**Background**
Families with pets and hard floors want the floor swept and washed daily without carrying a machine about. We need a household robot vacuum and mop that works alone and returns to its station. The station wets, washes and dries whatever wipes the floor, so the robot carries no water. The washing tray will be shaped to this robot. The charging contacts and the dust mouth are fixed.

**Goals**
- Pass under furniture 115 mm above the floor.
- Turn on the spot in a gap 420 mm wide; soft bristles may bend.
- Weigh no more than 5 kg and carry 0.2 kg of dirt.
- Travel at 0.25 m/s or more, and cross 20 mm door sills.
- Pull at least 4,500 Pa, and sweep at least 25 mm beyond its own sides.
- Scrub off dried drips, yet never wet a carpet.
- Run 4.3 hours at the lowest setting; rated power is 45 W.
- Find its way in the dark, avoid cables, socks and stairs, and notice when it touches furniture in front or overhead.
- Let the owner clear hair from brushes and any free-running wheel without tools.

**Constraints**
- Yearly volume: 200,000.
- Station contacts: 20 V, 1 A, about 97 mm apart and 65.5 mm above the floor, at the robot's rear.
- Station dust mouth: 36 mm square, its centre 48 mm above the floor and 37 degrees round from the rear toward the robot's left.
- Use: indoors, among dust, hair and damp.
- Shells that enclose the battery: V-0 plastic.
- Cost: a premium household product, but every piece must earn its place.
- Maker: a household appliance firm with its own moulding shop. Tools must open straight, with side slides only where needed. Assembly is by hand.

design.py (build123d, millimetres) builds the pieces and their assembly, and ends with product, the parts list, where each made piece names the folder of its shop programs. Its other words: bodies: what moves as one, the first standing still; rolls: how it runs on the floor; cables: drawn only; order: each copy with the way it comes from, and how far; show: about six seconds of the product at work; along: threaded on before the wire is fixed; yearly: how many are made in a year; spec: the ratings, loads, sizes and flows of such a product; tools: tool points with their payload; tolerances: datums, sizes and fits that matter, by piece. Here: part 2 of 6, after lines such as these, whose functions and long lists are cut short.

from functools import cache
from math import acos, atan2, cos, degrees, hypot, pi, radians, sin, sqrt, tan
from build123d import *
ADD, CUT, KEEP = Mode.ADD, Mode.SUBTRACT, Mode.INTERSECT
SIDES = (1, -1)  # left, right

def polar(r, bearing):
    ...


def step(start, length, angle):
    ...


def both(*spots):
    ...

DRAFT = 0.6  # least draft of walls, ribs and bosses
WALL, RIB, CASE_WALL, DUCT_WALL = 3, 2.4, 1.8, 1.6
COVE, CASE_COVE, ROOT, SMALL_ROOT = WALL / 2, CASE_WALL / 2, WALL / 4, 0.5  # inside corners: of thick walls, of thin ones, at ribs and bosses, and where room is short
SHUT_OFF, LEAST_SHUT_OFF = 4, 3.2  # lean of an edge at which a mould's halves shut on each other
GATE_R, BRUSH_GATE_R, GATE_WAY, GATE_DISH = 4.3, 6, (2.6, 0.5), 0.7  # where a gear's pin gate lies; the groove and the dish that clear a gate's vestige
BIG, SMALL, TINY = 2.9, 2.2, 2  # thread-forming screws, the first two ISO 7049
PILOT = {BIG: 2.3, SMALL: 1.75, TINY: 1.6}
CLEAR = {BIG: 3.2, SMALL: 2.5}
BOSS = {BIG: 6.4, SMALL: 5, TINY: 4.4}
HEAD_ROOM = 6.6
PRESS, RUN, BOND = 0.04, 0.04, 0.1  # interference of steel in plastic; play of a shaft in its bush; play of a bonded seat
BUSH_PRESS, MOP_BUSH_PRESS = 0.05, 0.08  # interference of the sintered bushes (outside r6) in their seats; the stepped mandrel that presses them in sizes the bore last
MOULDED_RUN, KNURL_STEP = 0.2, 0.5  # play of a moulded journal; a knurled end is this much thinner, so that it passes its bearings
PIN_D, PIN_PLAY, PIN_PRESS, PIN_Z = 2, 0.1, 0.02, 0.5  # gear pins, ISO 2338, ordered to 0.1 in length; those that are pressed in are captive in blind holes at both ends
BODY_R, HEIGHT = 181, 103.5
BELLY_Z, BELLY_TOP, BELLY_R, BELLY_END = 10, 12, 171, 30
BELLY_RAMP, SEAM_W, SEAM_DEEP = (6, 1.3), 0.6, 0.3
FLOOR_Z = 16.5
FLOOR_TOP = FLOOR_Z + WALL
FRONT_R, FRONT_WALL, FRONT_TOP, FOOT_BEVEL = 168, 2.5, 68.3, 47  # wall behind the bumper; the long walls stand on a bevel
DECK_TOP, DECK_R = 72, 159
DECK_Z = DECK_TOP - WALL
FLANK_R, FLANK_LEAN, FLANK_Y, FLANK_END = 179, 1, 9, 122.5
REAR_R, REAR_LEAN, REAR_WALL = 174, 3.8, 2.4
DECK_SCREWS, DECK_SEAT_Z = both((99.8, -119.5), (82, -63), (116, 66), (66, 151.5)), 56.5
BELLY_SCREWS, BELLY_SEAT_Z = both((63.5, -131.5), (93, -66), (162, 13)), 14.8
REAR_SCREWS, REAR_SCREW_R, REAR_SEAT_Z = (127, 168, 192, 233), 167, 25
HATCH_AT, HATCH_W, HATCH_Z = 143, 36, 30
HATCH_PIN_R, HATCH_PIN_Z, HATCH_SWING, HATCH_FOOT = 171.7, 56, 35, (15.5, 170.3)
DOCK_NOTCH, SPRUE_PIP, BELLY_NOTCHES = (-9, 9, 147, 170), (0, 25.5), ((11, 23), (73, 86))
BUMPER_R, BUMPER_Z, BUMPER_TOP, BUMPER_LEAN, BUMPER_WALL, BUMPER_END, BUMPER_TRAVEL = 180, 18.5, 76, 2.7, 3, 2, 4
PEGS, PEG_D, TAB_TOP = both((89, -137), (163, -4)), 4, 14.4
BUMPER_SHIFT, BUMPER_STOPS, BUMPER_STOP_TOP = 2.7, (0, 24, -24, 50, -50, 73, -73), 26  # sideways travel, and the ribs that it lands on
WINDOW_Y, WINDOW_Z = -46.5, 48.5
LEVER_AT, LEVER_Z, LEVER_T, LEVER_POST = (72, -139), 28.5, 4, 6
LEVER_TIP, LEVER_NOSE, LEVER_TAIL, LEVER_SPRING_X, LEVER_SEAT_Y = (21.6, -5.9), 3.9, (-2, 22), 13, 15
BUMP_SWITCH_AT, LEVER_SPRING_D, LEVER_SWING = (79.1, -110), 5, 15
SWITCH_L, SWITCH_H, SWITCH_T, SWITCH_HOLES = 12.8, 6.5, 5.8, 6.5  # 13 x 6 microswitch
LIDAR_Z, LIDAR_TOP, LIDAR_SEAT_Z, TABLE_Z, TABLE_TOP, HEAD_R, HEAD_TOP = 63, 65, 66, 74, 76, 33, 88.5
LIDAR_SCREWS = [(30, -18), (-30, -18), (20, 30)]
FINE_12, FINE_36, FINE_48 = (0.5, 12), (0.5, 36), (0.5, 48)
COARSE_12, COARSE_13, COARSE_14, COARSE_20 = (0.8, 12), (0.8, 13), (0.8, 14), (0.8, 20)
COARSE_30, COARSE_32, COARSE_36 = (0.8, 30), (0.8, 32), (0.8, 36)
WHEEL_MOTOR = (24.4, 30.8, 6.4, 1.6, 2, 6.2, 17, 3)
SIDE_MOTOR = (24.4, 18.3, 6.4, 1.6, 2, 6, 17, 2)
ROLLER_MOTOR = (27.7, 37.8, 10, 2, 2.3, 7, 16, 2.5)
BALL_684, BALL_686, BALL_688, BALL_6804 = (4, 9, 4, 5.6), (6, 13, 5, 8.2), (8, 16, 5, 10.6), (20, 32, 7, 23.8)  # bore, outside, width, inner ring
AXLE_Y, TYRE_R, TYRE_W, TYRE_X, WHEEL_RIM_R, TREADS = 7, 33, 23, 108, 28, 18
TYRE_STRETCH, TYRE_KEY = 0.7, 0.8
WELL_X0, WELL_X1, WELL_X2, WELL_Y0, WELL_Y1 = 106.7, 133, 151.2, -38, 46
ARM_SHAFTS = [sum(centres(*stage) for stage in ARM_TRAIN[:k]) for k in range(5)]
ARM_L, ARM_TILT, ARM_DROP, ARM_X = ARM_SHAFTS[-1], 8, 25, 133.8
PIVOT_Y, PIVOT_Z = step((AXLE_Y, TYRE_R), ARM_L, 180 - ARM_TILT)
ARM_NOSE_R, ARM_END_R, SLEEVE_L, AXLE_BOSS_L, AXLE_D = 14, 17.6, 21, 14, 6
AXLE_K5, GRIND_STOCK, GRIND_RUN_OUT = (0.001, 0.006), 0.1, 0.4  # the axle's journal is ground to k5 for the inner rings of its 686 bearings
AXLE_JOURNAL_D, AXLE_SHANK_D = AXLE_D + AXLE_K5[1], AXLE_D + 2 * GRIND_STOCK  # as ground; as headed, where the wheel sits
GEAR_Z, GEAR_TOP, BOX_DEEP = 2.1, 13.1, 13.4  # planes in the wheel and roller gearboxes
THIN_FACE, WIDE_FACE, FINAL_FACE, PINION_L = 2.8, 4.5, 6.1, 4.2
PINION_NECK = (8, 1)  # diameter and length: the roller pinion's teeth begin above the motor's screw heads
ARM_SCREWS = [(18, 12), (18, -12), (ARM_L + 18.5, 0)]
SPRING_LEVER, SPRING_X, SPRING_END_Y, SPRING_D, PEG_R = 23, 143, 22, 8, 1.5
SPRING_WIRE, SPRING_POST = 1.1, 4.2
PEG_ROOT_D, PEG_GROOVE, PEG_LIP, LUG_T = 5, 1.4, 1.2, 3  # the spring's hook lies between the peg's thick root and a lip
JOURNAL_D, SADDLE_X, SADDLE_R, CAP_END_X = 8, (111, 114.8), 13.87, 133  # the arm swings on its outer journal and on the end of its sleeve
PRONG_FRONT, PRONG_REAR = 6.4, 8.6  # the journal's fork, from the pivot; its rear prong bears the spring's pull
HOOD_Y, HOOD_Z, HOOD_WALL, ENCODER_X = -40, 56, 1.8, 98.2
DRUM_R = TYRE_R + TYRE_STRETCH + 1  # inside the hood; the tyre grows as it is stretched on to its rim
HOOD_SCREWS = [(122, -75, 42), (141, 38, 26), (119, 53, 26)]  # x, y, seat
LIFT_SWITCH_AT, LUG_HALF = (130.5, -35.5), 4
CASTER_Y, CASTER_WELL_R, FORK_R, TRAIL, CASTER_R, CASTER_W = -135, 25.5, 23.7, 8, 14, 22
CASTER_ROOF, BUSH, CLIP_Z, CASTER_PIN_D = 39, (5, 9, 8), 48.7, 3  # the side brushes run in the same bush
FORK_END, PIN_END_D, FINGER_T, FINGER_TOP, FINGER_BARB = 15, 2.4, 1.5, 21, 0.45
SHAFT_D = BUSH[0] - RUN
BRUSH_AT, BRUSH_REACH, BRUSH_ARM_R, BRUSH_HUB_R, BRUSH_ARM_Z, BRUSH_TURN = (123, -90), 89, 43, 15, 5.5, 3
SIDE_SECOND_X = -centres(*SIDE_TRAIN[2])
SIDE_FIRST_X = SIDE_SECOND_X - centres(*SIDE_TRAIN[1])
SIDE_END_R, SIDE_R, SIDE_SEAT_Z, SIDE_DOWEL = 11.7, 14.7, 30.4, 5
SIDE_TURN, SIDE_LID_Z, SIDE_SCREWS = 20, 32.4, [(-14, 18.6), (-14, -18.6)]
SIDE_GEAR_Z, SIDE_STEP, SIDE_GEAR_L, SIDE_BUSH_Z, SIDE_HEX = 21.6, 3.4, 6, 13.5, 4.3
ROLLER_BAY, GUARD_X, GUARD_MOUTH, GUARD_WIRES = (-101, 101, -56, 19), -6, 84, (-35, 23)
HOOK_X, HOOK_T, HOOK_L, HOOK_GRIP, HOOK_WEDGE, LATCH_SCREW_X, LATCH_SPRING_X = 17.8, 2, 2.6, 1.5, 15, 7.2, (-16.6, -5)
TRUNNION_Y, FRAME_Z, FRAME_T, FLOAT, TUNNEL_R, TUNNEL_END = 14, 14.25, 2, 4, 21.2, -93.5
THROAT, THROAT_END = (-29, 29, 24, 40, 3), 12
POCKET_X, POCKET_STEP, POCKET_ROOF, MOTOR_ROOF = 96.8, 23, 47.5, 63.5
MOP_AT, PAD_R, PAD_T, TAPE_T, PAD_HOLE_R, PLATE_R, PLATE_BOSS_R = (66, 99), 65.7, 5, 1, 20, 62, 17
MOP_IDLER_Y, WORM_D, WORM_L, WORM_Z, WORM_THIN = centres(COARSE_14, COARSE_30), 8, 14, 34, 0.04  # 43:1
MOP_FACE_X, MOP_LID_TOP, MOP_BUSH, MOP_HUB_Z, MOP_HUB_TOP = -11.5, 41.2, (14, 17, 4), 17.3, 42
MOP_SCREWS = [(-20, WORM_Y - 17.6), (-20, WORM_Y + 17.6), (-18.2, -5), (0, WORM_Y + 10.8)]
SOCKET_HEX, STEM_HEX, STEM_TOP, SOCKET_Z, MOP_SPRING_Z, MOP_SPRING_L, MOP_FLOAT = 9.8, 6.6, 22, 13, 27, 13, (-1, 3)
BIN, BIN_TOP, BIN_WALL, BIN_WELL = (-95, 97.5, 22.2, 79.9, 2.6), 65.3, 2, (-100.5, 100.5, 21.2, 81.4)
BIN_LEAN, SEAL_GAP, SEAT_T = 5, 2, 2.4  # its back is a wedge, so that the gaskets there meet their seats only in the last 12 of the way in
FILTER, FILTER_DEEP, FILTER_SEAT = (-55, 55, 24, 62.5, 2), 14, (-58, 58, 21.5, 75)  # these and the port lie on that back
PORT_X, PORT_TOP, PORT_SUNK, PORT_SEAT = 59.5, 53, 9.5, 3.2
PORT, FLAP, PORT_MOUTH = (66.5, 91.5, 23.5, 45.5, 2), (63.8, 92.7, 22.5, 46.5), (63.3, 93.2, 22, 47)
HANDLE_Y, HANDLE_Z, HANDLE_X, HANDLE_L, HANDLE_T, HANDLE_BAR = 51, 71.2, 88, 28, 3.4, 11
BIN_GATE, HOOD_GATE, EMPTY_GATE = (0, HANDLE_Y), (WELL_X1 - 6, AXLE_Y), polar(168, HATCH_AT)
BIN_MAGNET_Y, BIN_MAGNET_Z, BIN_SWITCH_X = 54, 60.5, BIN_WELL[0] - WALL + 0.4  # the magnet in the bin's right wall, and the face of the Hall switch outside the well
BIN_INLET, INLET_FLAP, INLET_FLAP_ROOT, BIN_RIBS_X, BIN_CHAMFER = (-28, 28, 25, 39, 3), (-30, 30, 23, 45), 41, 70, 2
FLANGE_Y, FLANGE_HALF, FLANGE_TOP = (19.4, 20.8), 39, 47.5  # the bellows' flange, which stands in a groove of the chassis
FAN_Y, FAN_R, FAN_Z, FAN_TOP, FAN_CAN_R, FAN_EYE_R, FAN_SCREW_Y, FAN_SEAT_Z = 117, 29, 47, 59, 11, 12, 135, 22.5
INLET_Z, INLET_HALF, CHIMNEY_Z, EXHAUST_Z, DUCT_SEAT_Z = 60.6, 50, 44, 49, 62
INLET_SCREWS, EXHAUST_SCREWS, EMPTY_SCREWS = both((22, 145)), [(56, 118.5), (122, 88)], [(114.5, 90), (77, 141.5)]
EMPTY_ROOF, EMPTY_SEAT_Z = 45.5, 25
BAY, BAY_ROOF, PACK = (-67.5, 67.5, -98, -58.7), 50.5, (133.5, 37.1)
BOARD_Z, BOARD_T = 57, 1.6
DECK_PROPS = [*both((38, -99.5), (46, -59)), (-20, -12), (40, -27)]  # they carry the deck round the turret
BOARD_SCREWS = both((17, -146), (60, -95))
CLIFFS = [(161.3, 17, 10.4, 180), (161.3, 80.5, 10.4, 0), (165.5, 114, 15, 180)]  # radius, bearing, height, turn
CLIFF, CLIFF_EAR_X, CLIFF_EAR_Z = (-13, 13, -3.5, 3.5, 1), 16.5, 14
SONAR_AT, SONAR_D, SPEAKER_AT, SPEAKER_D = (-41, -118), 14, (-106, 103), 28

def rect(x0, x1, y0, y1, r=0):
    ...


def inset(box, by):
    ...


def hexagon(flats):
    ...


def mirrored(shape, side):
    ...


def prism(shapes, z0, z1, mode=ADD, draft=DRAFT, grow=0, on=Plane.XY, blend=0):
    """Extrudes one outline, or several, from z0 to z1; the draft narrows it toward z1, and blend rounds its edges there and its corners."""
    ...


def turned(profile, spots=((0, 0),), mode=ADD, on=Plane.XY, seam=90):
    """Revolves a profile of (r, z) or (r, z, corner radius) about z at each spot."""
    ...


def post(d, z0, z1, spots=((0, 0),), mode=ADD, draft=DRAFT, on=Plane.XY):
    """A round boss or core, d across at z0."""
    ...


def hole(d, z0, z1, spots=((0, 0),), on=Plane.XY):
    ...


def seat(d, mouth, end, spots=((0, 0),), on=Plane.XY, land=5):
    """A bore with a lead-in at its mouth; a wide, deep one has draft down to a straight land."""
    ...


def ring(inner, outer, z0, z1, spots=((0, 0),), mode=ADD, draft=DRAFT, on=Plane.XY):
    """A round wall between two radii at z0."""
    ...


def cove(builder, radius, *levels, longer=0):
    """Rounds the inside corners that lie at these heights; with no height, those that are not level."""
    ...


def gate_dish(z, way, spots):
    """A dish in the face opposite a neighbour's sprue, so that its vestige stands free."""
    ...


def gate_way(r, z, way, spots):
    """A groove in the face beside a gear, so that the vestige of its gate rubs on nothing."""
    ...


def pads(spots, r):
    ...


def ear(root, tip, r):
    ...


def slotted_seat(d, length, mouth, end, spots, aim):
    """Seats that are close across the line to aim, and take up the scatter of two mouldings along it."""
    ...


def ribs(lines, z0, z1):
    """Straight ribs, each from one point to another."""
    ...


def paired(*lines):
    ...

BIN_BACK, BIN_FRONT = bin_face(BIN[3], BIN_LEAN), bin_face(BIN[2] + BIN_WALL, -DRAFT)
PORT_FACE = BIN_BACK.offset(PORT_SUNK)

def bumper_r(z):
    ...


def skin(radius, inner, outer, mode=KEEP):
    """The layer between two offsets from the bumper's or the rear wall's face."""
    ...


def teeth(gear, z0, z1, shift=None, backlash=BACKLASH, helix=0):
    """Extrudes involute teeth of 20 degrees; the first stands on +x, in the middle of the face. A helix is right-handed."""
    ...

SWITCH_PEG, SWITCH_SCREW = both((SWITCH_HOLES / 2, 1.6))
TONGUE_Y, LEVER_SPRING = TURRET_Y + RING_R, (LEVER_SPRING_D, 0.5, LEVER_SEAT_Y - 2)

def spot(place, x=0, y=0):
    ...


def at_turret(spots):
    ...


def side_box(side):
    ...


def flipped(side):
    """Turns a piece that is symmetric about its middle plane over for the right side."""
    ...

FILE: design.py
CLIFF_PLACES = [Rot(0, 0, s * bearing) * Pos(0, -r, z) * Rot(0, 0, turn + 90 - 90 * s) for s in SIDES for r, bearing, z, turn in CLIFFS]
BUMP_SWITCHES = [flipped(s) * Pos(*BUMP_SWITCH_AT, s * LEVER_Z) * Rot(0, 0, 90) * Rot(0, 180, 0) for s in SIDES]
SIDE_BOSSES = [spot(side_box(s), *at) for s in SIDES for at in SIDE_SCREWS]
MOP_BOSSES = both(*[(MOP_AT[0] + x, MOP_AT[1] + y) for x, y in MOP_SCREWS])
WHEEL_WELL = [(WELL_X0, WELL_Y0), (WELL_X2, WELL_Y0), (WELL_X2, BELLY_END + 1), (WELL_X1, BELLY_END + 1), (WELL_X1, WELL_Y1), (WELL_X0, WELL_Y1)]
CASTER, FAN, PIVOT, RIB_TOP, BATTERY_LEAD = [(0, CASTER_Y)], [(0, FAN_Y)], [(PIVOT_Y, PIVOT_Z)], 44, (58, -65)
HATCH_ROOM, HATCH_BACK = HATCH_W / 2 + 5.4, -164.9
EMPTY_NECK = [(PORT_X + 0.8, 66), (97, 66), (97, 72), (108, 88), (83.5, 97), (81, 88), (73, 83.4), (PORT_X + 0.8, 83.4)]  # round the left mop's gearbox


def outline_on(place, shape):
    return [(*spot(place, *p[:2]), *p[2:]) for p in shape]


def bosses(screw, spots, top, foot=FLOOR_TOP, depth=7.5):
    """Screw bosses that stand on a floor."""
    post(BOSS[screw], foot - 0.5, top, spots)
    seat(PILOT[screw], top, top - depth, spots)


def throat_window():
    """The way of the bellows' lip into the bin's well."""
    with BuildPart() as window:
        prism(rect(-35.1, 35.1, ROLLER_BAY[3] - 2, BIN[2] + 2.2), FLOOR_Z, THROAT[3] + 3.6, draft=SHUT_OFF)
    return window.part

def make_chassis():
    x0, x1, y0, y1 = ROLLER_BAY
    caster_top, bay_top, pocket_top = CASTER_ROOF + WALL, BAY_ROOF + WALL, POCKET_ROOF + WALL
    inside, liner = FLANK_Y + WALL + 0.4, FLANK_R - WALL - 1.2
    with BuildPart() as chassis:
        with BuildSketch(Plane.XY.offset(FLOOR_Z)):
            Circle(FLANK_R - WALL - 0.3)
            Polygon((0, 0), polar(300, FLANK_END), (0, 400), polar(300, -FLANK_END), align=None, mode=CUT)
            Circle(REAR_R)
            Polygon((-200, inside + 26), (-171, inside), (171, inside), (200, inside + 26), (200, 200), (-200, 200), align=None, mode=KEEP)
            Circle(FRONT_R)
        extrude(amount=WALL)

        with BuildPart():  # front wall, open at the camera, the levers and the wall sensors
            ring(FRONT_R - FRONT_WALL, FRONT_R, FLOOR_TOP, FRONT_TOP)
            ring(FRONT_R - FRONT_WALL - ROOT, FRONT_R - 0.1, FLOOR_TOP, FLOOR_TOP + 1, draft=FOOT_BEVEL)
            prism(rect(-200, 200, -200, FLANK_Y - 2), FLOOR_TOP, FRONT_TOP, KEEP)
            prism(rect(-44.5, 44.5, -180, -150), FRONT_TOP, 31, CUT)
            prism([mirrored(rect(79, 103, -160, -125), s) for s in SIDES], FRONT_TOP, LEVER_Z - 3, CUT)
            prism([mirrored(rect(140, 180, WINDOW_Y - 22, WINDOW_Y + 25), s) for s in SIDES], FRONT_TOP, WINDOW_Z - 8, CUT)
        with BuildPart():  # the bumper lands on these
            ribs([(polar(FRONT_R - 1, bearing), polar(BUMPER_R, bearing)) for bearing in BUMPER_STOPS], FLOOR_Z, BUMPER_STOP_TOP)
            skin(bumper_r, -20, -BUMPER_WALL - BUMPER_TRAVEL - 0.02)
        ribs([[spot(Rot(0, 0, HATCH_AT), s * HATCH_FOOT[0], -r) for r in (HATCH_FOOT[1] + 0.08, HATCH_FOOT[1] - 4)] for s in SIDES], FLOOR_TOP,
             HATCH_Z + 3.5)
        with BuildPart():  # walls behind the flanks
            ring(liner - WALL, liner, FLOOR_TOP, DECK_Z)
            prism([mirrored([(100, inside + 6), (200, inside + 6), polar(200, FLANK_END - 2), polar(140, FLANK_END - 2)], s) for s in SIDES],
                  FLOOR_TOP, DECK_Z, KEEP)
            ribs(paired(((116, 66), polar(liner + 1, FLANK_END - 2))), FLOOR_TOP, RIB_TOP)
            post(2 * liner, FLOOR_TOP, DECK_Z, mode=KEEP)
        ribs(paired(((116, 66), (169.5, 36)), ((102, 66), (116, 66)), ((31, 82), (31, 112)), ((138, 53.6), (138, 80.6))),
             FLOOR_TOP, RIB_TOP)
        ribs([((-85, 82), (-85, 142))], FLOOR_TOP, RIB_TOP)
        ribs(paired(((56, -100), (56, -144)), ((27, CASTER_Y), (56, CASTER_Y))), FLOOR_TOP, BOARD_Z - 5)
        with BuildPart():  # rear bulkhead
            ring(163.8, 166.8, FLOOR_TOP, RIB_TOP + 8)
            prism([(0, 0), polar(200, 203), polar(200, 222)], FLOOR_TOP, RIB_TOP + 8, KEEP)
        prism(rect(-66, 66, 151.5, 154.5), FLOOR_TOP, RIB_TOP + 8)
        ribs(paired(((17.4, 82), (17.4, 153)), ((17.4, 99), (42, 99))), FLOOR_TOP, RIB_TOP - 6)
        ribs([((-98, y), (1, y)) for y in (-12, 4)] + [((x, end), (x, 20)) for x, end in ((-80, -46), (-54, -12), (-26, -12), (1, -12 - RIB / 2))], pocket_top,
             pocket_top + 12)
        well = (BIN_WELL[0] - WALL, BIN_WELL[1] + WALL, BIN_WELL[2] - WALL)
        prism([rect(*well, BIN_WELL[3] + 2, 3), rect(*well, HANDLE_Y)], FLOOR_TOP, DECK_Z)
        prism(rect(*well[:2], y0 - WALL, y1 + 2), FLOOR_TOP, POCKET_STEP + WALL)
        prism(rect(-POCKET_X - WALL, POCKET_X + WALL, y0 - WALL, y1 + 2), FLOOR_TOP, pocket_top)
        prism(rect(33.5, POCKET_X + WALL, -31, y1 + 2), FLOOR_TOP, MOTOR_ROOF + WALL)
        prism(rect(BAY[0] - WALL, BAY[1] + WALL, BAY[2] - WALL, BAY[3] + WALL, 2.5), FLOOR_TOP, bay_top)
        post(2 * (CASTER_WELL_R + WALL), FLOOR_TOP, caster_top, CASTER)
        post(BUSH[1] + 4.5, caster_top, CLIP_Z - 0.2, CASTER)
        prism(rect(*DOCK_NOTCH, 2), FLOOR_TOP, FLOOR_TOP + 5, grow=1.2)
        post(10.6, FLOOR_TOP, DECK_SEAT_Z, DECK_SCREWS)
        post(BOSS[BIG], FLOOR_TOP, 27, BELLY_SCREWS)
        ring(FAN_CAN_R + 1.5, FAN_CAN_R + 3.5, FLOOR_TOP, 27, FAN)
        post(9.4, FLOOR_TOP, FAN_SEAT_Z, [(0, FAN_SCREW_Y)])
        post(SONAR_D + 4, FLOOR_TOP, 22.5, [SONAR_AT])
        post(SPEAKER_D + 5, FLOOR_TOP, 34, [SPEAKER_AT])
        cove(chassis, RIB / 2, longer=8)
        cove(chassis, ROOT, FLOOR_TOP, longer=5)
        for side in SIDES:
            with BuildPart():  # saddle for the wheel arm's sleeve, with a step that takes its end
                prism(mirrored(rect(*SADDLE_X, PIVOT_Y - 15.5, HOOD_Y - 0.3), side), FLOOR_TOP, PIVOT_Z - 6.5)
                hole(WHEEL_MOTOR[0] + 1, -160, 160, PIVOT, Plane.YZ)
                hole(2 * SADDLE_R, side * (ARM_X - SLEEVE_L - 0.1), side * 160, PIVOT, Plane.YZ)
        post(LEVER_POST + 1.6, FLOOR_TOP, LEVER_Z - LEVER_T / 2 - 0.1, both(LEVER_AT))
        post(LEVER_POST, FLOOR_TOP, LEVER_Z + LEVER_T / 2 + 0.2, both(LEVER_AT))
        seat(PILOT[SMALL], LEVER_Z + LEVER_T / 2 + 0.2, LEVER_Z - 5.5, both(LEVER_AT))
        pegs, screws = ([spot(place, *at) for place in BUMP_SWITCHES] for at in (SWITCH_PEG, SWITCH_SCREW))
        post(3.6, FLOOR_TOP, LEVER_Z - SWITCH_T / 2, pegs)
        post(TINY - 0.05, LEVER_Z - SWITCH_T / 2, LEVER_Z + 0.1, pegs, draft=0)
        bosses(TINY, screws, LEVER_Z - SWITCH_T / 2, depth=5)
        for x, y, z in HOOD_SCREWS:
            bosses(BIG, both((x, y)), z, depth=8)
        bosses(BIG, MOP_BOSSES, WORM_Z - 2, depth=10)
        bosses(BIG, [polar(REAR_SCREW_R, a) for a in REAR_SCREWS], REAR_SEAT_Z, depth=7.2)
        bosses(SMALL, EMPTY_SCREWS, EMPTY_SEAT_Z, depth=5.5)
        bosses(SMALL, BOARD_SCREWS[::2], BOARD_Z, caster_top)
        bosses(SMALL, BOARD_SCREWS[1::2], BOARD_Z, bay_top, 5.5)
        bosses(SMALL, at_turret(LIDAR_SCREWS[:2]), LIDAR_Z, bay_top)
        bosses(SMALL, at_turret(LIDAR_SCREWS[2:]), LIDAR_Z, pocket_top)
        cove(chassis, ROOT, FLOOR_TOP, longer=6)
        cove(chassis, ROOT, POCKET_STEP + WALL, pocket_top, bay_top, MOTOR_ROOF + WALL, caster_top, FLOOR_TOP + 5, longer=6)
        with BuildPart():  # bevel at the foot of the walls behind the flanks
            ring(liner - WALL + 0.1, liner + 0.85, FLOOR_TOP, FLOOR_TOP + 1, draft=FOOT_BEVEL)
            prism([mirrored([(100, inside + 7), (200, inside + 7), polar(200, FLANK_END - 2.5), polar(140, FLANK_END - 2.5)], s) for s in SIDES],
                  FLOOR_TOP, FLOOR_TOP + 1, KEEP, 0)

        # What stands close to a wall or an edge
        for side in SIDES:
            with BuildPart():  # fork for the wheel arm's journal
                prism(mirrored(rect(WELL_X2, WELL_X2 + 2.6, PIVOT_Y - PRONG_FRONT, PIVOT_Y + PRONG_REAR), side), FLOOR_TOP, PIVOT_Z + JOURNAL_D / 2)
                prism([(PIVOT_Y, PIVOT_Z, (JOURNAL_D + MOULDED_RUN) / 2), (PIVOT_Y, PIVOT_Z + 10, JOURNAL_D / 2 + 0.25)], -160, 160, CUT, 0, on=Plane.YZ)
            x, y = LEVER_AT[0] + LEVER_SPRING_X, LEVER_AT[1] + LEVER_SEAT_Y
            prism(mirrored([(x - 4.6, y - 5), (x - 2.7, y - 5), (x - 2.7, y), (x + 2.7, y), (x + 2.7, y - 5), (x + 4.6, y - 5), (x + 4.6, y + 2),
                            (x - 4.6, y + 2)], side), FLOOR_TOP, LEVER_Z + 3.5)
            prism(mirrored(rect(x - 0.8, x + 0.8, y - 5, y + 1), side), FLOOR_TOP, LEVER_Z - LEVER_SPRING_D / 2 - 0.1)
        ribs(paired(((WELL_X2 + 1, PIVOT_Y - 4), (WELL_X2 + 4.6, PIVOT_Y - 5))), FLOOR_TOP, PIVOT_Z - 5)
        prism([mirrored(rect(ENCODER_X, POCKET_X + WALL + 1, PIVOT_Y - 9, PIVOT_Y + 9), s) for s in SIDES], pocket_top, PIVOT_Z - 10, CUT)  # clears the encoders
        bosses(BIG, SIDE_BOSSES, SIDE_SEAT_Z, depth=10)
        for place in CLIFF_PLACES:
            bosses(SMALL, [spot(place, CLIFF_EAR_X)], place.position.Z + CLIFF_EAR_Z, depth=5.5)
        for (x, y), foot in zip(DECK_PROPS, (bay_top, bay_top, bay_top, bay_top, pocket_top, MOTOR_ROOF + WALL)):
            ribs([((x - 2.5, y), (x + 2.5, y))], foot - 0.5, DECK_Z)
        ribs([((BIN_SWITCH_X - 2, BIN_MAGNET_Y), (BIN_SWITCH_X + 1.5, BIN_MAGNET_Y))], FLOOR_TOP, BIN_MAGNET_Z - 2.5)  # the bin's switch stands on this
        post(SPEAKER_D + 0.2, FLOOR_TOP, 34, [SPEAKER_AT], CUT, -DRAFT)
        prism(rect(DOCK_NOTCH[0] - 3, DOCK_NOTCH[1] + 3, DOCK_NOTCH[3] + 1.3, BODY_R), FLOOR_TOP, FLOOR_TOP + 1, CUT, -DRAFT)  # the rear wall's seat

        # Bin well: two ribs hold the bin against its gaskets, whose seats stand in notches
        with BuildPart(mode=CUT):
            prism(rect(*BIN_WELL, 2), DECK_Z, FLOOR_TOP, blend=ROOT)
            prism([rect(s * BIN_RIBS_X - 1, s * BIN_RIBS_X + 1, BIN_WELL[2] - 1, BIN[2] + 0.42) for s in SIDES], FLOOR_TOP, BIN_TOP - 2, CUT)
        prism(rect(FILTER_SEAT[0] - 0.2, FILTER_SEAT[1] + 2.2, BIN[3], BIN_WELL[3] + 3), DECK_Z, CHIMNEY_Z - 0.5, CUT)
        prism(rect(FILTER_SEAT[0] + 1, FILTER_SEAT[1] - 1, BIN[3] - 1, BIN_WELL[3] + 1.6), FLOOR_TOP, CHIMNEY_Z - 0.5)  # backs the filter's seat
        prism(inset(FILTER_SEAT, -0.2), -SEAL_GAP - SEAT_T - 0.05, 0, CUT, 0, on=BIN_BACK)
        prism(EMPTY_NECK, FLOOR_TOP, DECK_Z, CUT, -DRAFT, 0.3)
        gate_dish(FLOOR_TOP, -1, [BIN_GATE])
        with BuildPart():  # sill of the emptying port
            prism(rect(PORT_MOUTH[0] + 0.2, PORT_MOUTH[1] - 0.2, 60, 71), FLOOR_TOP, PORT_MOUTH[2] + 0.8)
            prism(rect(0, 110, 0, 40), -SEAL_GAP, -10, KEEP, 0, on=PORT_FACE)
        prism(rect(-FLANGE_HALF - 2.4, FLANGE_HALF + 2.4, y1, BIN[2] + 0.2), FLOOR_TOP, pocket_top)  # frame for the bellows

        # Pockets that open downward
        prism(rect(*ROLLER_BAY), FLOOR_Z, POCKET_STEP, CUT, blend=COVE)
        prism(rect(-POCKET_X, POCKET_X, y0, y1), FLOOR_Z, POCKET_ROOF, CUT, blend=COVE)
        prism(rect(36, POCKET_X, -28.5, y1), FLOOR_Z, MOTOR_ROOF, CUT, blend=COVE)
        prism(rect(-FLANGE_HALF - 2.4, FLANGE_HALF + 2.4, y1 - 1.3, y1 + 0.5), POCKET_ROOF + 0.5, FLOOR_Z)
        prism(rect(-36, 36, y1 - 4, FLANGE_Y[0] + 0.5), FLOOR_Z, FLANGE_TOP - 2.3, CUT)
        add(throat_window(), mode=CUT)
        prism(rect(-FLANGE_HALF - 0.6, FLANGE_HALF + 0.6, FLANGE_Y[0] - 0.35, FLANGE_Y[1] + 0.35), FLOOR_Z, FLANGE_TOP + 0.3, CUT)
        prism(rect(*BAY, 2), FLOOR_Z, BAY_ROOF, CUT, blend=COVE)
        prism(pads(CASTER, CASTER_WELL_R), FLOOR_Z, CASTER_ROOF, CUT, blend=COVE)
        seat(BUSH[1] - BUSH_PRESS, CASTER_ROOF, CASTER_ROOF + BUSH[2], CASTER)
        hole(SHAFT_D + 0.6, CASTER_ROOF, CLIP_Z, CASTER)
        prism(rect(*DOCK_NOTCH, 2), FLOOR_Z, FLOOR_TOP + 3, CUT, grow=-0.6, blend=ROOT)
        post(HEAD_ROOM, FLOOR_Z, DECK_SEAT_Z - WALL, DECK_SCREWS, CUT)
        hole(CLEAR[BIG], FLOOR_Z, DECK_SEAT_Z, DECK_SCREWS + [(0, FAN_SCREW_Y)])
        post(HEAD_ROOM, FLOOR_Z, FAN_SEAT_Z - 2, [(0, FAN_SCREW_Y)], CUT)
        seat(PILOT[BIG], FLOOR_Z, 25, BELLY_SCREWS)
        seat(SONAR_D + 0.1, FLOOR_Z, 22.5, [SONAR_AT])

        # Openings
        prism([mirrored(shape, s) for s in SIDES for shape in (WHEEL_WELL, rect(WELL_X1 + 0.3, WELL_X2 - 0.3, -49, 0))], FLOOR_Z, FLOOR_TOP, CUT, 0)
        prism([outline_on(place, rect(*CLIFF)) for place in CLIFF_PLACES], FLOOR_Z, FLOOR_TOP + 1, CUT, -DRAFT, 0.15)
        hole(12.8, FLOOR_Z, FLOOR_TOP, both(BRUSH_AT))
        seat(SIDE_DOWEL + 0.2, FLOOR_TOP, FLOOR_Z, [spot(side_box(s), SIDE_SECOND_X) for s in SIDES])
        hole(MOP_BUSH[1] + 3.8, FLOOR_Z, FLOOR_TOP, both(MOP_AT))
        post(MOP_BUSH[1] + 4.8, FLOOR_TOP, FLOOR_TOP - SMALL_ROOT, both(MOP_AT), CUT, 45)
        hole(5, FLOOR_Z, FLOOR_TOP, [SPEAKER_AT] + [step(SPEAKER_AT, 8, 60 * k) for k in range(6)])
        prism(rect(BATTERY_LEAD[0] - 5, BATTERY_LEAD[0] + 5, -72, -60, 3), BAY_ROOF, bay_top, CUT, 0)  # battery lead
        prism(rect(12, 32, -4, 6, 3), POCKET_ROOF, pocket_top, CUT, 0)  # roller lead

        # Under the floor: pegs for the bumper, and forks for the roller housing
        post(PEG_D + 5, FLOOR_Z, TAB_TOP + 0.2, PEGS)
        post(PEG_D, TAB_TOP + 0.2, BELLY_TOP + 0.1, PEGS)
        post(PEG_D, FLOOR_Z, BELLY_TOP + 0.1, [SPRUE_PIP])
        prism([mirrored(rect(x1 + 0.4, x1 + 4, TRUNNION_Y + k * 3.1 - 1, TRUNNION_Y + k * 3.1 + 1), s) for s in SIDES for k in SIDES], FLOOR_Z,
              BELLY_TOP + 0.1)
    return chassis.part


def make_bottom_cover():
    windows = [outline_on(place, rect(*CLIFF)) for place in CLIFF_PLACES if place.position.Y < 0]
    with BuildPart() as cover:
        turned([(0, BELLY_Z), (BELLY_R - BELLY_RAMP[0], BELLY_Z), (BELLY_R, BELLY_Z + BELLY_RAMP[1]), (BELLY_R, BELLY_TOP), (0, BELLY_TOP)])  # its edge rides up on sills
        prism(rect(-200, 200, -200, BELLY_END), BELLY_Z, BELLY_TOP, KEEP, 0)
        with BuildPart():  # rim up to the chassis, open at the bumper's tabs
            post(2 * FRONT_R - 0.6, BELLY_TOP, FLOOR_Z)
            prism(rect(-200, 200, -200, BELLY_END), BELLY_TOP, FLOOR_Z, KEEP)
            with BuildPart(mode=CUT):
                post(2 * FRONT_R - 4, FLOOR_Z, BELLY_TOP)
                prism(rect(-200, 200, -200, BELLY_END - 1.7), FLOOR_Z, BELLY_TOP, KEEP)
            prism([[(x * 1.02, y * 1.02, 12.5)] for x, y in PEGS], FLOOR_Z, BELLY_TOP, CUT)
        ribs(paired(((54, -102), (54, -142)), ((72, -102), (72, -146)), ((102, -61), (102, -125)), ((82, -61), (82, -126)), ((72, -84), (112, -84)),
                    ((54, -116), (114, -116)), ((72, -61), (151, -61)), ((134, -61), (134, -92))) + [((-112, -102), (112, -102))], BELLY_TOP,
             FLOOR_Z)
        post(10, BELLY_TOP, FLOOR_Z, BELLY_SCREWS)
        ring(CASTER_WELL_R, CASTER_WELL_R + 1.7, BELLY_TOP, FLOOR_Z, CASTER)
        prism([mirrored(rect(ROLLER_BAY[1] + 0.6, ROLLER_BAY[1] + 3.8, TRUNNION_Y - 1.8, TRUNNION_Y + 1.8), s) for s in SIDES], BELLY_TOP,
              FRAME_Z - 2.1)
        cove(cover, ROOT, BELLY_TOP, longer=4)
        with BuildPart(mode=CUT):  # notches in the edge, beside the cliff sensors
            ring(BELLY_R - 2.5, BELLY_R + 1, BELLY_Z, BELLY_TOP, draft=0)
            prism([mirrored([(0, 0), *[polar(200, bearing) for bearing in notch]], s) for s in SIDES for notch in BELLY_NOTCHES], BELLY_Z, BELLY_TOP, KEEP, 0)
        post(HEAD_ROOM, BELLY_Z, BELLY_SEAT_Z, BELLY_SCREWS, CUT)
        hole(CLEAR[BIG], BELLY_Z, FLOOR_Z, BELLY_SCREWS)
        hole(2 * CASTER_WELL_R, BELLY_Z, BELLY_TOP, CASTER)
        gate_dish(BELLY_TOP, -1, [SPRUE_PIP])
        hole(SONAR_D + 0.4, BELLY_Z, BELLY_TOP, [SONAR_AT])
        prism(windows, BELLY_Z, BELLY_TOP + ROOT, CUT, 0, 0.2)
        prism(rect(*ROLLER_BAY), BELLY_Z, BELLY_TOP, CUT, 0)
        prism([mirrored(rect(WELL_X0, WELL_X2, WELL_Y0 - 1, BELLY_END + 5), s) for s in SIDES], FLOOR_Z, BELLY_Z, CUT)
        turned([(0, BELLY_Z), (44, BELLY_Z), (40, BELLY_Z + 0.5), (0, BELLY_Z + 0.5)], both(BRUSH_AT), CUT)  # dishes round the brushes
        ring(BRUSH_HUB_R + 0.5, BRUSH_HUB_R + 1.7, BELLY_Z, BELLY_Z + 0.9, both(BRUSH_AT), CUT)
        hole(13, BELLY_Z, BELLY_TOP, both(BRUSH_AT))
        prism(rect(-WELL_X0, WELL_X0, WELL_Y0 - 1, WELL_Y0 - 1 + SEAM_W), BELLY_Z, BELLY_Z + SEAM_DEEP, CUT, 0)  # seams from the roller's bay to the wheels
        prism(rect(-55, 55, -104, -64, 3), BELLY_Z, BELLY_Z + 0.3, CUT, 0)  # recess for the rating label
    return cover.part


def make_bumper_lever():
    # Symmetric about its middle plane, so that it serves both sides
    with BuildPart() as lever:
        for way in SIDES:
            prism([[(0, 0, 5)], [(0, 0, 4), (*LEVER_TIP, LEVER_NOSE)], [(0, 0, 2), (*LEVER_TAIL, 1.5)], rect(6, LEVER_SPRING_X + 3.5, -3, 2)], 0,
                  way * LEVER_T / 2, draft=0)
        post(3.4, -1, -5, [(LEVER_SPRING_X, 0)], draft=3, on=Plane.XZ)
        hole(LEVER_POST + 0.2, -LEVER_T, LEVER_T)
    return lever.part


def coil(outer, wire, length):
    with BuildPart() as spring:
        ring(outer / 2 - wire, outer / 2, 0, length, draft=0)
    return spring.part


SPRING_FRONT, SPRING_REAR = PIVOT_Y - PEG_R - 0.1 - SPRING_WIRE, SPRING_END_Y + SPRING_POST / 2 - 0.1 + SPRING_WIRE  # over its hooks, beyond peg and post

ARM_SPRING = (SPRING_D, SPRING_WIRE, SPRING_REAR - SPRING_FRONT)
MOP_SPRING = (8, 0.5, MOP_SPRING_L)
LATCH_SPRING = (3.2, 0.35, LATCH_SPRING_X[1] - LATCH_SPRING_X[0])


def make_lever_spring():
    return coil(*LEVER_SPRING)


def make_arm_spring():
    """Its coils end in crossed hooks: one lies round the arm's peg, the other round the hood's post."""
    outer, wire, length = ARM_SPRING
    r = (outer - wire) / 2
    with BuildPart() as spring:
        ring(outer / 2 - wire, outer / 2, outer, length - outer, draft=0)
        for end in (Plane.YZ, Plane((0, 0, length), x_dir=(1, 0, 0), z_dir=(0, 1, 0))):
            with BuildLine(end) as hook:
                Line((r, outer), (r, outer / 2))
                ThreePointArc((r, outer / 2), (0, wire / 2), (-r, outer / 2))
            with BuildSketch(Plane(hook.line @ 0, z_dir=hook.line % 0)):
                Circle(wire / 2 - 0.01)
            sweep()
    return spring.part


def make_mop_spring():
    return coil(*MOP_SPRING)


def make_latch_spring():
    return coil(*LATCH_SPRING)


# ---------------------------------------------------------------- gears


def pinion(gear, shaft, neck=(0, 0)):
    neck_d, neck_l = neck
    with BuildPart() as part:
        teeth(gear, neck_l, PINION_L)
        if neck_l:
            post(neck_d, neck_l, 0)
        seat(shaft - PRESS, 0, PINION_L)
    return part.part


def compound(wheel, face, small, length):
    with BuildPart() as gear:
        teeth(wheel, 0, face)
        teeth(small, face, length)
        if face > 3:
            ring(small[0] * small[1] / 2, wheel[0] * wheel[1] / 2 - 3.2, 0, face - 2.2, mode=CUT)
        if small[0] > 0.5:
            ring(2.4, 3.5, 0, min(length - 2, 4.4), mode=CUT)
        seat(PIN_D + PIN_PLAY, 0, length)
    return gear.part


def make_fine_pinion():
    return pinion(FINE_12, WHEEL_MOTOR[4])


def make_roller_pinion():
    return pinion(COARSE_12, ROLLER_MOTOR[4], PINION_NECK)


def make_first_gear():
    return compound(FINE_36, THIN_FACE, FINE_12, FINAL_FACE)


SECOND_Z = GEAR_Z + THIN_FACE + 0.4


def make_second_gear():
    return compound(FINE_36, THIN_FACE, COARSE_14, GEAR_TOP - SECOND_Z)


def make_third_gear():
    return compound(COARSE_32, WIDE_FACE, COARSE_13, GEAR_TOP - GEAR_Z)


def make_axle_gear():
    with BuildPart() as gear:
        teeth(COARSE_36, GEAR_Z, GEAR_Z + FINAL_FACE)
        ring(5.5, 11, GEAR_Z, GEAR_Z + FINAL_FACE - 2.4, mode=CUT)
        post(8, GEAR_Z, CASE_WALL + 0.05, draft=0)
        seat(AXLE_D - KNURL_STEP - PRESS, CASE_WALL + 0.05, GEAR_Z + FINAL_FACE)
    return gear.part


def make_side_gear():
    return compound(FINE_48, SIDE_GEAR_L - SIDE_STEP, FINE_12, SIDE_GEAR_L)


def make_brush_gear():
    with BuildPart() as gear:
        teeth(FINE_36, SIDE_GEAR_Z, SIDE_GEAR_Z + 3.1)
        seat(BUSH[0] - KNURL_STEP - PRESS, SIDE_GEAR_Z, SIDE_GEAR_Z + 3.1)
    return gear.part


# ---------------------------------------------------------------- drive wheels

ARM = [(0, 0, ARM_NOSE_R + 0.15), (ARM_L, 0, ARM_END_R)]
ARM_PINS, PIN_SLOT = [(x, 0) for x in ARM_SHAFTS[1:4]], 0.4
LONG_PIN_L, LONG_PIN_Z, PIN_BOSS_D, PIN_FLOOR = 18, -1.7, 5.2, 0.6  # the last pin bears most, and stands in a boss at each end
LONG_PIN_SEAT = LONG_PIN_Z + LONG_PIN_L + PIN_PLAY
AXLE = [(ARM_L, 0)]
WHEEL_FACE, WHEEL_BACK = TYRE_X - ARM_X, TYRE_X + TYRE_W - ARM_X


def motor_seat(motor, z0, z1, x=0):
    hole(motor[2] + 0.1, z0, z1, [(x, 0)])
    hole(motor[7] + 0.3, z0, z1, [(x, s * motor[6] / 2) for s in SIDES])


def make_wheel_arm():
    # The gearbox that is the swing arm; its sleeve round the motor is the pivot
    bore, outside, width, _ = BALL_686
    can = WHEEL_MOTOR[0] / 2 + 0.15
    with BuildPart() as arm:
        prism(ARM, BOX_DEEP, 0)
        post(BOSS[SMALL] + 0.6, BOX_DEEP, 0, ARM_SCREWS[2:])
        prism(ARM, BOX_DEEP, CASE_WALL, CUT, grow=-CASE_WALL + 0.1)
        post(BOSS[SMALL], CASE_WALL, BOX_DEEP, ARM_SCREWS[:2])
        cove(arm, CASE_COVE)
        post(outside + 4, 0, -AXLE_BOSS_L, AXLE)
        post(PIN_BOSS_D, 0, LONG_PIN_Z - PIN_FLOOR, ARM_PINS[2:])
        cove(arm, ROOT, 0, CASE_WALL)
        seat(PILOT[SMALL], BOX_DEEP, BOX_DEEP - 7.5, ARM_SCREWS)
        with BuildPart():  # the sleeve, whose root's blend runs out at the nose
            turned([(can - 1, 1), (can - 1, 0), (can, 0, ROOT), (can + 0.2, -SLEEVE_L), (ARM_NOSE_R - 0.25, -SLEEVE_L), (ARM_NOSE_R - 0.05, 0, ROOT),
                    (ARM_NOSE_R + 1, 0), (ARM_NOSE_R + 1, 0.5), (can, 0.5)])
            prism(ARM, BOX_DEEP, -SLEEVE_L, KEEP)
        motor_seat(WHEEL_MOTOR, 0, CASE_WALL)
        seat(outside - PRESS, CASE_WALL, CASE_WALL - width, AXLE)
        seat(outside - PRESS, -AXLE_BOSS_L, width - AXLE_BOSS_L, AXLE)
        post(outside - 2, -AXLE_BOSS_L, 0, AXLE, CUT, 2)
        post(4, CASE_WALL, GEAR_Z - 0.1, ARM_PINS[::2])
        post(4, CASE_WALL, SECOND_Z - 0.1, ARM_PINS[1:2])
        hole(PIN_D - PIN_PRESS, PIN_Z, SECOND_Z, ARM_PINS[:2])
        hole(PIN_D - PIN_PRESS, LONG_PIN_Z, SECOND_Z, ARM_PINS[2:])
        gate_way(GATE_R, CASE_WALL, -1, ARM_PINS[:1])
    return arm.part


SPRING_PEGS = {s: step((0, 0), SPRING_LEVER, s * (90 + ARM_TILT)) for s in SIDES}
PEG_GROOVE_Z = SPRING_X - ARM_X - PEG_GROOVE / 2


def arm_cover(side):
    top, peg = BOX_DEEP + CASE_WALL, SPRING_PEGS[side]
    with BuildPart() as cover:
        prism([ARM, [(*ARM_SCREWS[2], BOSS[SMALL] / 2 + 0.3)]], BOX_DEEP, top, draft=0)
        prism(ear((0, 0), peg, LUG_HALF), BOX_DEEP, BOX_DEEP + LUG_T, draft=0)
        post(PEG_ROOT_D, BOX_DEEP, PEG_GROOVE_Z + PEG_GROOVE, [peg])
        cove(cover, ROOT, BOX_DEEP)
        post(2 * PEG_R + 0.2, BOX_DEEP, 1.7, [peg])  # takes the spring, and works the lift switch
        with BuildPart():  # lip on the side where the hook bears
            post(PEG_ROOT_D, PEG_GROOVE_Z, PEG_GROOVE_Z - PEG_LIP, [peg])
            prism(outline_on(Pos(peg), rect(0, PEG_ROOT_D, -PEG_ROOT_D, PEG_ROOT_D)), 0, BOX_DEEP, CUT, 0)
        post(PEG_ROOT_D / 2, BOX_DEEP + LUG_T, PEG_GROOVE_Z + PEG_GROOVE + CASE_WALL, [peg], CUT)
        post(JOURNAL_D + 3, top, WELL_X2 - ARM_X + 0.1)  # end thrust
        post(JOURNAL_D, top, WELL_X2 - ARM_X + 2.5, draft=0)
        post(JOURNAL_D - 3.6, WELL_X2 - ARM_X + 2.5, top, mode=CUT)
        post(4, BOX_DEEP, GEAR_Z + FINAL_FACE + 0.2, ARM_PINS[:1])
        seat(PIN_D + 0.05, GEAR_Z + FINAL_FACE + 0.2, top - PIN_FLOOR, ARM_PINS[:1])
        post(PIN_BOSS_D, top, LONG_PIN_SEAT + PIN_FLOOR, ARM_PINS[2:])
        for pin, end in zip(ARM_PINS[1:], (top - PIN_FLOOR, LONG_PIN_SEAT)):
            slotted_seat(PIN_D + 0.05, PIN_SLOT, BOX_DEEP, end, [pin], ARM_PINS[0])  # the teeth push across the slots
        gate_way(GATE_R, BOX_DEEP, 1, ARM_PINS[2:])
        hole(CLEAR[SMALL], BOX_DEEP, top, ARM_SCREWS)
    return cover.part


def make_left_arm_cover():
    return arm_cover(1)


def make_right_arm_cover():
    return arm_cover(-1)


def make_wheel():
    web, middle = WHEEL_FACE + WALL, (WHEEL_FACE + WHEEL_BACK) / 2
    ridge = [(WHEEL_RIM_R, middle - 1.5), (WHEEL_RIM_R + TYRE_KEY, middle), (WHEEL_RIM_R, middle + 1.5)]  # bites into the tyre, so that it cannot walk off
    with BuildPart() as wheel:
        turned([(0, WHEEL_FACE), (WHEEL_RIM_R - 0.15, WHEEL_FACE), *ridge, (WHEEL_RIM_R - 0.15, WHEEL_BACK), (WHEEL_RIM_R - 2.7, WHEEL_BACK),
                (WHEEL_RIM_R - 3, web, COVE), (0, web)])
        post(11.5, web, -AXLE_BOSS_L - 0.8)
        post(8, web, -AXLE_BOSS_L - 0.05)
        ring(9.3, 10.8, web, -AXLE_BOSS_L + 4)  # dust lip round the bearing boss
        cove(wheel, ROOT, web)
        prism([outline_on(Rot(0, 0, 60 * k), rect(10, WHEEL_RIM_R - 1.5, -0.75, 0.75)) for k in range(6)], web, web + 6)
        hole(9.2, WHEEL_FACE, WHEEL_FACE + 1.5)
        seat(AXLE_SHANK_D - PRESS, WHEEL_FACE + 1.5, -AXLE_BOSS_L - 0.05, land=8.6)
    return wheel.part


def make_tyre():
    middle, bore = (WHEEL_FACE + WHEEL_BACK) / 2, WHEEL_RIM_R - TYRE_STRETCH
    with BuildPart() as tyre:
        turned([(bore, WHEEL_FACE), (TYRE_R, WHEEL_FACE, 1.5), (TYRE_R, middle - 0.8), (TYRE_R - 0.4, middle - 0.5), (TYRE_R - 0.4, middle + 0.5),
                (TYRE_R, middle + 0.8), (TYRE_R, WHEEL_BACK, 1.5), (bore, WHEEL_BACK)], seam=5)
        for row, end in enumerate((WHEEL_FACE, WHEEL_BACK)):
            prism([outline_on(Rot(0, 0, 360 * (k + row / 2) / TREADS), rect(TYRE_R - 1.6, TYRE_R + 1, -1.2, 1.2)) for k in range(TREADS)], end,
                  middle, CUT, 0)
    return tyre.part


AXLE_TOP, AXLE_END_R = GEAR_Z + FINAL_FACE + 1, (AXLE_D - KNURL_STEP) / 2
AXLE_HEAD = [(0, WHEEL_FACE), (4.2, WHEEL_FACE), (4.5, WHEEL_FACE + 0.3), (4.5, WHEEL_FACE + 1.5), (AXLE_SHANK_D / 2, WHEEL_FACE + 1.5)]
AXLE_JOURNAL = [(AXLE_SHANK_D / 2, -AXLE_BOSS_L - 2 * GRIND_RUN_OUT), (AXLE_JOURNAL_D / 2, -AXLE_BOSS_L - GRIND_RUN_OUT), (AXLE_JOURNAL_D / 2, CASE_WALL - 0.4)]
AXLE_END = [(AXLE_END_R, CASE_WALL), (AXLE_END_R, AXLE_TOP - 0.5), (AXLE_END_R - 0.3, AXLE_TOP), (0, AXLE_TOP)]


def make_axle():
    with BuildPart() as axle:
        turned(AXLE_HEAD + AXLE_JOURNAL + AXLE_END)
    return axle.part


LIFT_SWITCH_Z = HOOD_Z + HOOD_WALL + SWITCH_T / 2
LIFT_SWITCHES = [flipped(s) * Pos(*LIFT_SWITCH_AT, s * LIFT_SWITCH_Z) * Rot(180, 0, 0) for s in SIDES]


HOOD_TOP, HOOD_X = HOOD_Z + HOOD_WALL, WELL_X2 + 2.1
HOOD_CAP, KEEPER = (ARM_X - SLEEVE_L, CAP_END_X, PIVOT_Y - 17.2, HOOD_Y + 1), (WELL_X2 + 0.1, HOOD_X, PIVOT_Y - 4, HOOD_Y + 1)
KEEPER_Z, STOP_Y = PIVOT_Z + JOURNAL_D / 2 + MOULDED_RUN, PIVOT_Y + (HOOD_TOP - PIVOT_Z) * tan(radians(ARM_DROP)) + LUG_HALF / cos(radians(ARM_DROP))
HOOD_EARS = [rect(x - 3.7, x + 3.7, *sorted((root, y + (3.7 if y > 0 else -3.7))), 1)
             for (x, y, _), root in zip(HOOD_SCREWS, (HOOD_CAP[2] + 1, BELLY_END + 2, WELL_Y1 + 1))]


def make_left_hood():
    # Covers wheel and arm, holds the arm in its saddle and fork and anchors the spring
    top, x0, x2, rear = HOOD_TOP, WELL_X0 - 2, HOOD_X, WELL_Y1 + 2
    plan = [(x0, HOOD_Y), (x2, HOOD_Y), (x2, BELLY_END + 3), (WELL_X1 + 2, BELLY_END + 3), (WELL_X1 + 2, rear), (x0, rear)]
    drum = rect(x0, WELL_X1 + 2, HOOD_Y, rear)
    cap_x, cap_y = HOOD_CAP[:2], HOOD_CAP[2]
    with BuildPart() as hood:
        prism(plan, FLOOR_TOP, top)
        with BuildPart():
            prism(drum, FLOOR_TOP, DECK_TOP)
            post(2 * (DRUM_R + HOOD_WALL), 100, 160, [(AXLE_Y, TYRE_R)], KEEP, 0, Plane.YZ)
        with BuildPart():  # cap over the pivot
            prism(rect(*HOOD_CAP), HOOD_SCREWS[0][2], top)
            prism(rect(100, 140, PIVOT_Y, HOOD_Y + 3), HOOD_SCREWS[0][2], PIVOT_Z + 5, CUT, 0)
            hole(2 * SADDLE_R, 100, 140, PIVOT, Plane.YZ)
            hole(2 * ARM_NOSE_R + 0.8, cap_x[0] + 3, 140, PIVOT, Plane.YZ)
        prism(rect(*KEEPER), KEEPER_Z, top)  # keeps the journal in its fork
        prism(rect(cap_x[0] + 1.75, cap_x[1] - 1.75, cap_y + 1.6, HOOD_Y + 0.7), FLOOR_TOP, HOOD_Z, CUT, blend=CASE_COVE)
        prism(rect(ARM_X + BOX_DEEP - 2, WELL_X2, STOP_Y, HOOD_Y + 2), HOOD_Z, top, draft=0)  # stops the drop
        for (x, y, z), lug in zip(HOOD_SCREWS, HOOD_EARS):
            prism(lug, z, z + 2, draft=0)
            hole(CLEAR[BIG], z, z + 2, [(x, y)])
        prism(plan, FLOOR_TOP, HOOD_Z, CUT, grow=-HOOD_WALL, blend=CASE_COVE)
        with BuildPart(mode=CUT) as hollow:
            prism(drum, FLOOR_TOP, DECK_Z, grow=-HOOD_WALL)
            post(2 * DRUM_R, 100, 160, [(AXLE_Y, TYRE_R)], KEEP, 0, Plane.YZ)
            fillet(hollow.edges().filter_by(GeomType.LINE, reverse=True), CASE_COVE)
        prism(rect(WELL_X1 + 0.2, WELL_X2 + 0.1, HOOD_Y - 3, HOOD_Y + 4), FLOOR_TOP, HOOD_Z, CUT)
        prism(rect(ARM_X + 2, ARM_X + 15.5, AXLE_Y, AXLE_Y + 1.6), HOOD_Z, TYRE_R + ARM_END_R + 0.07)  # carries the robot's weight
        post(SPRING_POST, top, PIVOT_Z + SPRING_LEVER + SPRING_D / 2, [(SPRING_X, SPRING_END_Y)], draft=1)
        ribs([((SPRING_X, SPRING_END_Y), (SPRING_X, BELLY_END + 2.3))], top, top + 4)
        ribs([((SPRING_X + s * 4, AXLE_Y + 1), (SPRING_X + s * 4, BELLY_END + 2)) for s in SIDES], HOOD_Z, HOOD_Z - 4)
        cove(hood, ROOT, HOOD_Z, longer=10)
        peg, screw = ([spot(LIFT_SWITCHES[0], *at)] for at in (SWITCH_PEG, SWITCH_SCREW))
        post(TINY - 0.05, top, top + 3, peg, draft=0)
        post(BOSS[TINY], HOOD_Z, top - 6, screw)
        seat(PILOT[TINY], top, top - 5, screw)
    return hood.part


def make_right_hood():
    return mirror(make_left_hood(), Plane.YZ)


# ---------------------------------------------------------------- caster

FORK_Z, FORK_TOP, FORK_HALF = 9, 31, CASTER_W / 2 + 3
STEM_PROFILE = [(0, 29.5), (SHAFT_D / 2 - 0.3, 29.5), (SHAFT_D / 2, 30), (SHAFT_D / 2, CASTER_ROOF - 1.3), (3.9, CASTER_ROOF - 1.3),
                (3.9, CASTER_ROOF - 0.05),
                (SHAFT_D / 2, CASTER_ROOF - 0.05), (SHAFT_D / 2, 50.5), (SHAFT_D / 2 - 0.3, 51), (0, 51)]
CLIP_GROOVE, CLIP_D, CLIP_T = 4, 9, 0.7  # DIN 6799
PIN_SHOULDER = FORK_HALF - 2.4
PIN_HALF = [(CASTER_PIN_D / 2, PIN_SHOULDER - 0.3), (PIN_END_D / 2, PIN_SHOULDER), (PIN_END_D / 2, FORK_HALF - 0.2), (PIN_END_D / 2 - 0.2, FORK_HALF),
            (0, FORK_HALF)]
PIN_PROFILE = [(r, -z) for r, z in PIN_HALF[::-1]] + PIN_HALF
SLOT_R = PIN_END_D / 2 + 0.05
FINGER_Y, BARB_Z = TRAIL - SLOT_R, CASTER_R - 1.3
KEYHOLE = [[(TRAIL, CASTER_R, SLOT_R)], rect(FINGER_Y, FINGER_Y + 1, CASTER_R, FINGER_TOP),
           [(FINGER_Y + FINGER_BARB, BARB_Z), (TRAIL + SLOT_R, BARB_Z), (TRAIL + SLOT_R, CASTER_R), (FINGER_Y, CASTER_R), (FINGER_Y, BARB_Z + 0.7)]]


def make_caster_fork():
    """The pin's ends bear in the roofs of two slots and click in behind a finger each, so that the roller pulls out to be cleared of hair."""
    entry = [(FINGER_Y - 0.2, FORK_Z), (TRAIL + SLOT_R + 0.2, FORK_Z), (TRAIL + SLOT_R, BARB_Z), (FINGER_Y + FINGER_BARB, BARB_Z)]
    slit = rect(FINGER_Y - FINGER_T - 1, FINGER_Y - FINGER_T, FORK_Z, FINGER_TOP)
    with BuildPart() as fork:
        turned([(0, FORK_Z), (FORK_R - 2.5, FORK_Z), (FORK_R, FORK_Z + 2.5), (FORK_R - 0.05, FORK_Z + 3.3), (FORK_R - 1.7, FORK_Z + 3.3),
                (FORK_R - 3, FORK_Z + 2), (0, FORK_Z + 2)])
        prism(rect(-FORK_HALF, FORK_HALF, -9, FORK_END), FORK_Z + 1, FORK_TOP)
        prism(rect(-FORK_R, FORK_R, FORK_END, FORK_R + 1), FORK_Z, FORK_TOP, CUT, -LEAST_SHUT_OFF)
        post(SHAFT_D + 5, FORK_TOP, CASTER_ROOF - 1.3)
        prism(rect(-FORK_HALF + 2.2, FORK_HALF - 2.2, -7, 40), FORK_Z, FORK_TOP - 2, CUT, blend=1.1)
        seat(SHAFT_D - PRESS, CASTER_ROOF - 1.3, FORK_TOP - 2)
        prism([*KEYHOLE, entry, slit], -FORK_HALF, FORK_HALF, CUT, 0, on=Plane.YZ)
        prism([mirrored(rect(FORK_HALF, FORK_HALF + 2.4, slit[0][0], TRAIL + 3), s) for s in SIDES], FORK_Z, FORK_Z + 2, CUT, 0)  # frees the fingers
        cove(fork, 1, FORK_Z + 2, FORK_TOP, longer=10)
    return fork.part


def make_caster_pin():
    with BuildPart() as pin:
        turned(PIN_PROFILE)
    return pin.part


def make_caster_roller():
    half = CASTER_W / 2
    with BuildPart() as roller:
        with BuildSketch(Plane.XZ):
            with BuildLine():
                ThreePointArc((CASTER_R - 1.6, -half), (CASTER_R, 0), (CASTER_R - 1.6, half))
                Polyline((CASTER_R - 1.6, half), (CASTER_R - 3.2, half), (CASTER_R - 3.4, 1.2), (3.6, 1.2), (3.4, half + 0.4),
                         (1.68, half + 0.4), (1.56, 0),
                         (1.68, -half - 0.4), (3.4, -half - 0.4), (3.6, -1.2), (CASTER_R - 3.4, -1.2), (CASTER_R - 3.2, -half),
                         (CASTER_R - 1.6, -half))
            make_face()
        revolve(axis=Axis.Z)
    return roller.part


def make_caster_stem():
    with BuildPart() as stem:
        turned(STEM_PROFILE)
        ring(CLIP_GROOVE / 2, SHAFT_D, CLIP_Z, CLIP_Z + CLIP_T + 0.05, mode=CUT, draft=0)
    return stem.part


# ---------------------------------------------------------------- side brushes

SIDE_PLAN = [(0, 0, SIDE_END_R), (SIDE_SECOND_X, 0, SIDE_R), (SIDE_FIRST_X, 0, SIDE_R), (SIDE_SECOND_X, 0, SIDE_R)]
SIDE_EARS = ear(*SIDE_SCREWS, 3.7)
SIDE_GEAR_TOPS = [SIDE_GEAR_Z + SIDE_STEP + SIDE_GEAR_L, SIDE_GEAR_Z + SIDE_GEAR_L]
BRUSH_Z, BRUSH_HEX_TOP, BRUSH_GROOVE, COLLAR_Z = 3, 7, (4.2, 10.2, 11.8), 12.2
SHAFT_TOP, SHAFT_END_R = SIDE_GEAR_Z + 3.1, (BUSH[0] - KNURL_STEP) / 2
SHAFT_PROFILE = [(0, BRUSH_Z + 1), (SHAFT_D / 2, BRUSH_Z + 1), (SHAFT_D / 2, COLLAR_Z), (3.6, COLLAR_Z), (3.6, SIDE_BUSH_Z - 0.1),
                 (SHAFT_D / 2, SIDE_BUSH_Z - 0.1), (SHAFT_D / 2, SIDE_GEAR_Z - 0.4), (SHAFT_END_R, SIDE_GEAR_Z),
                 (SHAFT_END_R, SHAFT_TOP - 0.4), (SHAFT_END_R - 0.3, SHAFT_TOP), (0, SHAFT_TOP)]

def make_side_case():
    floor = FLOOR_TOP + CASE_WALL
    with BuildPart() as case:
        prism(SIDE_PLAN, SIDE_LID_Z, FLOOR_TOP)
        prism(SIDE_EARS, SIDE_SEAT_Z, SIDE_LID_Z, draft=0)
        prism(SIDE_PLAN, SIDE_LID_Z, floor, CUT, grow=-CASE_WALL + 0.1, blend=ROOT)
        post(12.6, FLOOR_TOP, SIDE_BUSH_Z)
        seat(BUSH[1] - BUSH_PRESS, SIDE_BUSH_Z, floor)
        gate_way(BRUSH_GATE_R, floor, -1, [(0, 0)])
        post(4, floor, SIDE_GEAR_Z - 0.1, [(SIDE_SECOND_X, 0)])
        post(4, floor, SIDE_GEAR_Z + SIDE_STEP - 0.1, [(SIDE_FIRST_X, 0)])
        post(SIDE_DOWEL, FLOOR_TOP, FLOOR_Z + PIN_Z, [(SIDE_SECOND_X, 0)])  # deepens the short pin's seat, and clocks the case in the chassis
        hole(PIN_D - PIN_PRESS, FLOOR_TOP + PIN_Z, SIDE_LID_Z, [(SIDE_FIRST_X, 0)])
        hole(PIN_D + BOND / 2, SIDE_GEAR_TOPS[1] - 10, SIDE_LID_Z, [(SIDE_SECOND_X, 0)])  # the short pin stands under the motor, and is bonded
        hole(CLEAR[BIG], SIDE_SEAT_Z, SIDE_LID_Z, SIDE_SCREWS)
    return case.part


def make_side_lid():
    top = SIDE_LID_Z + CASE_WALL
    with BuildPart() as lid:
        prism([SIDE_PLAN, SIDE_EARS], SIDE_LID_Z, top, draft=0)
        post(4, SIDE_LID_Z, SIDE_GEAR_TOPS[0] + 0.2, [(SIDE_FIRST_X, 0)])
        seat(PIN_D + 0.05, SIDE_GEAR_TOPS[0] + 0.2, top - 1.6, [(SIDE_FIRST_X, 0)])
        motor_seat(SIDE_MOTOR, SIDE_LID_Z, top, SIDE_SECOND_X)
        hole(CLEAR[BIG], SIDE_LID_Z, top, SIDE_SCREWS)
    return lid.part


def make_brush_shaft():
    with BuildPart() as shaft:
        turned(SHAFT_PROFILE)
        with BuildPart(mode=CUT):
            post(8, BRUSH_Z, BRUSH_HEX_TOP + 0.2, draft=0)
            prism(hexagon(SIDE_HEX), BRUSH_Z, BRUSH_HEX_TOP + 0.2, CUT, 0)
        ring(BRUSH_GROOVE[0] / 2, 3, *BRUSH_GROOVE[1:], mode=CUT, draft=0)
    return shaft.part


FELT = (3.1, 6.6, 1.2)  # inner and outer radius, thickness


def make_felt_seal():
    # Runs on the shaft's collar and keeps hair out of the bush
    with BuildPart() as seal:
        ring(*FELT[:2], 0, FELT[2], draft=0)
    return seal.part
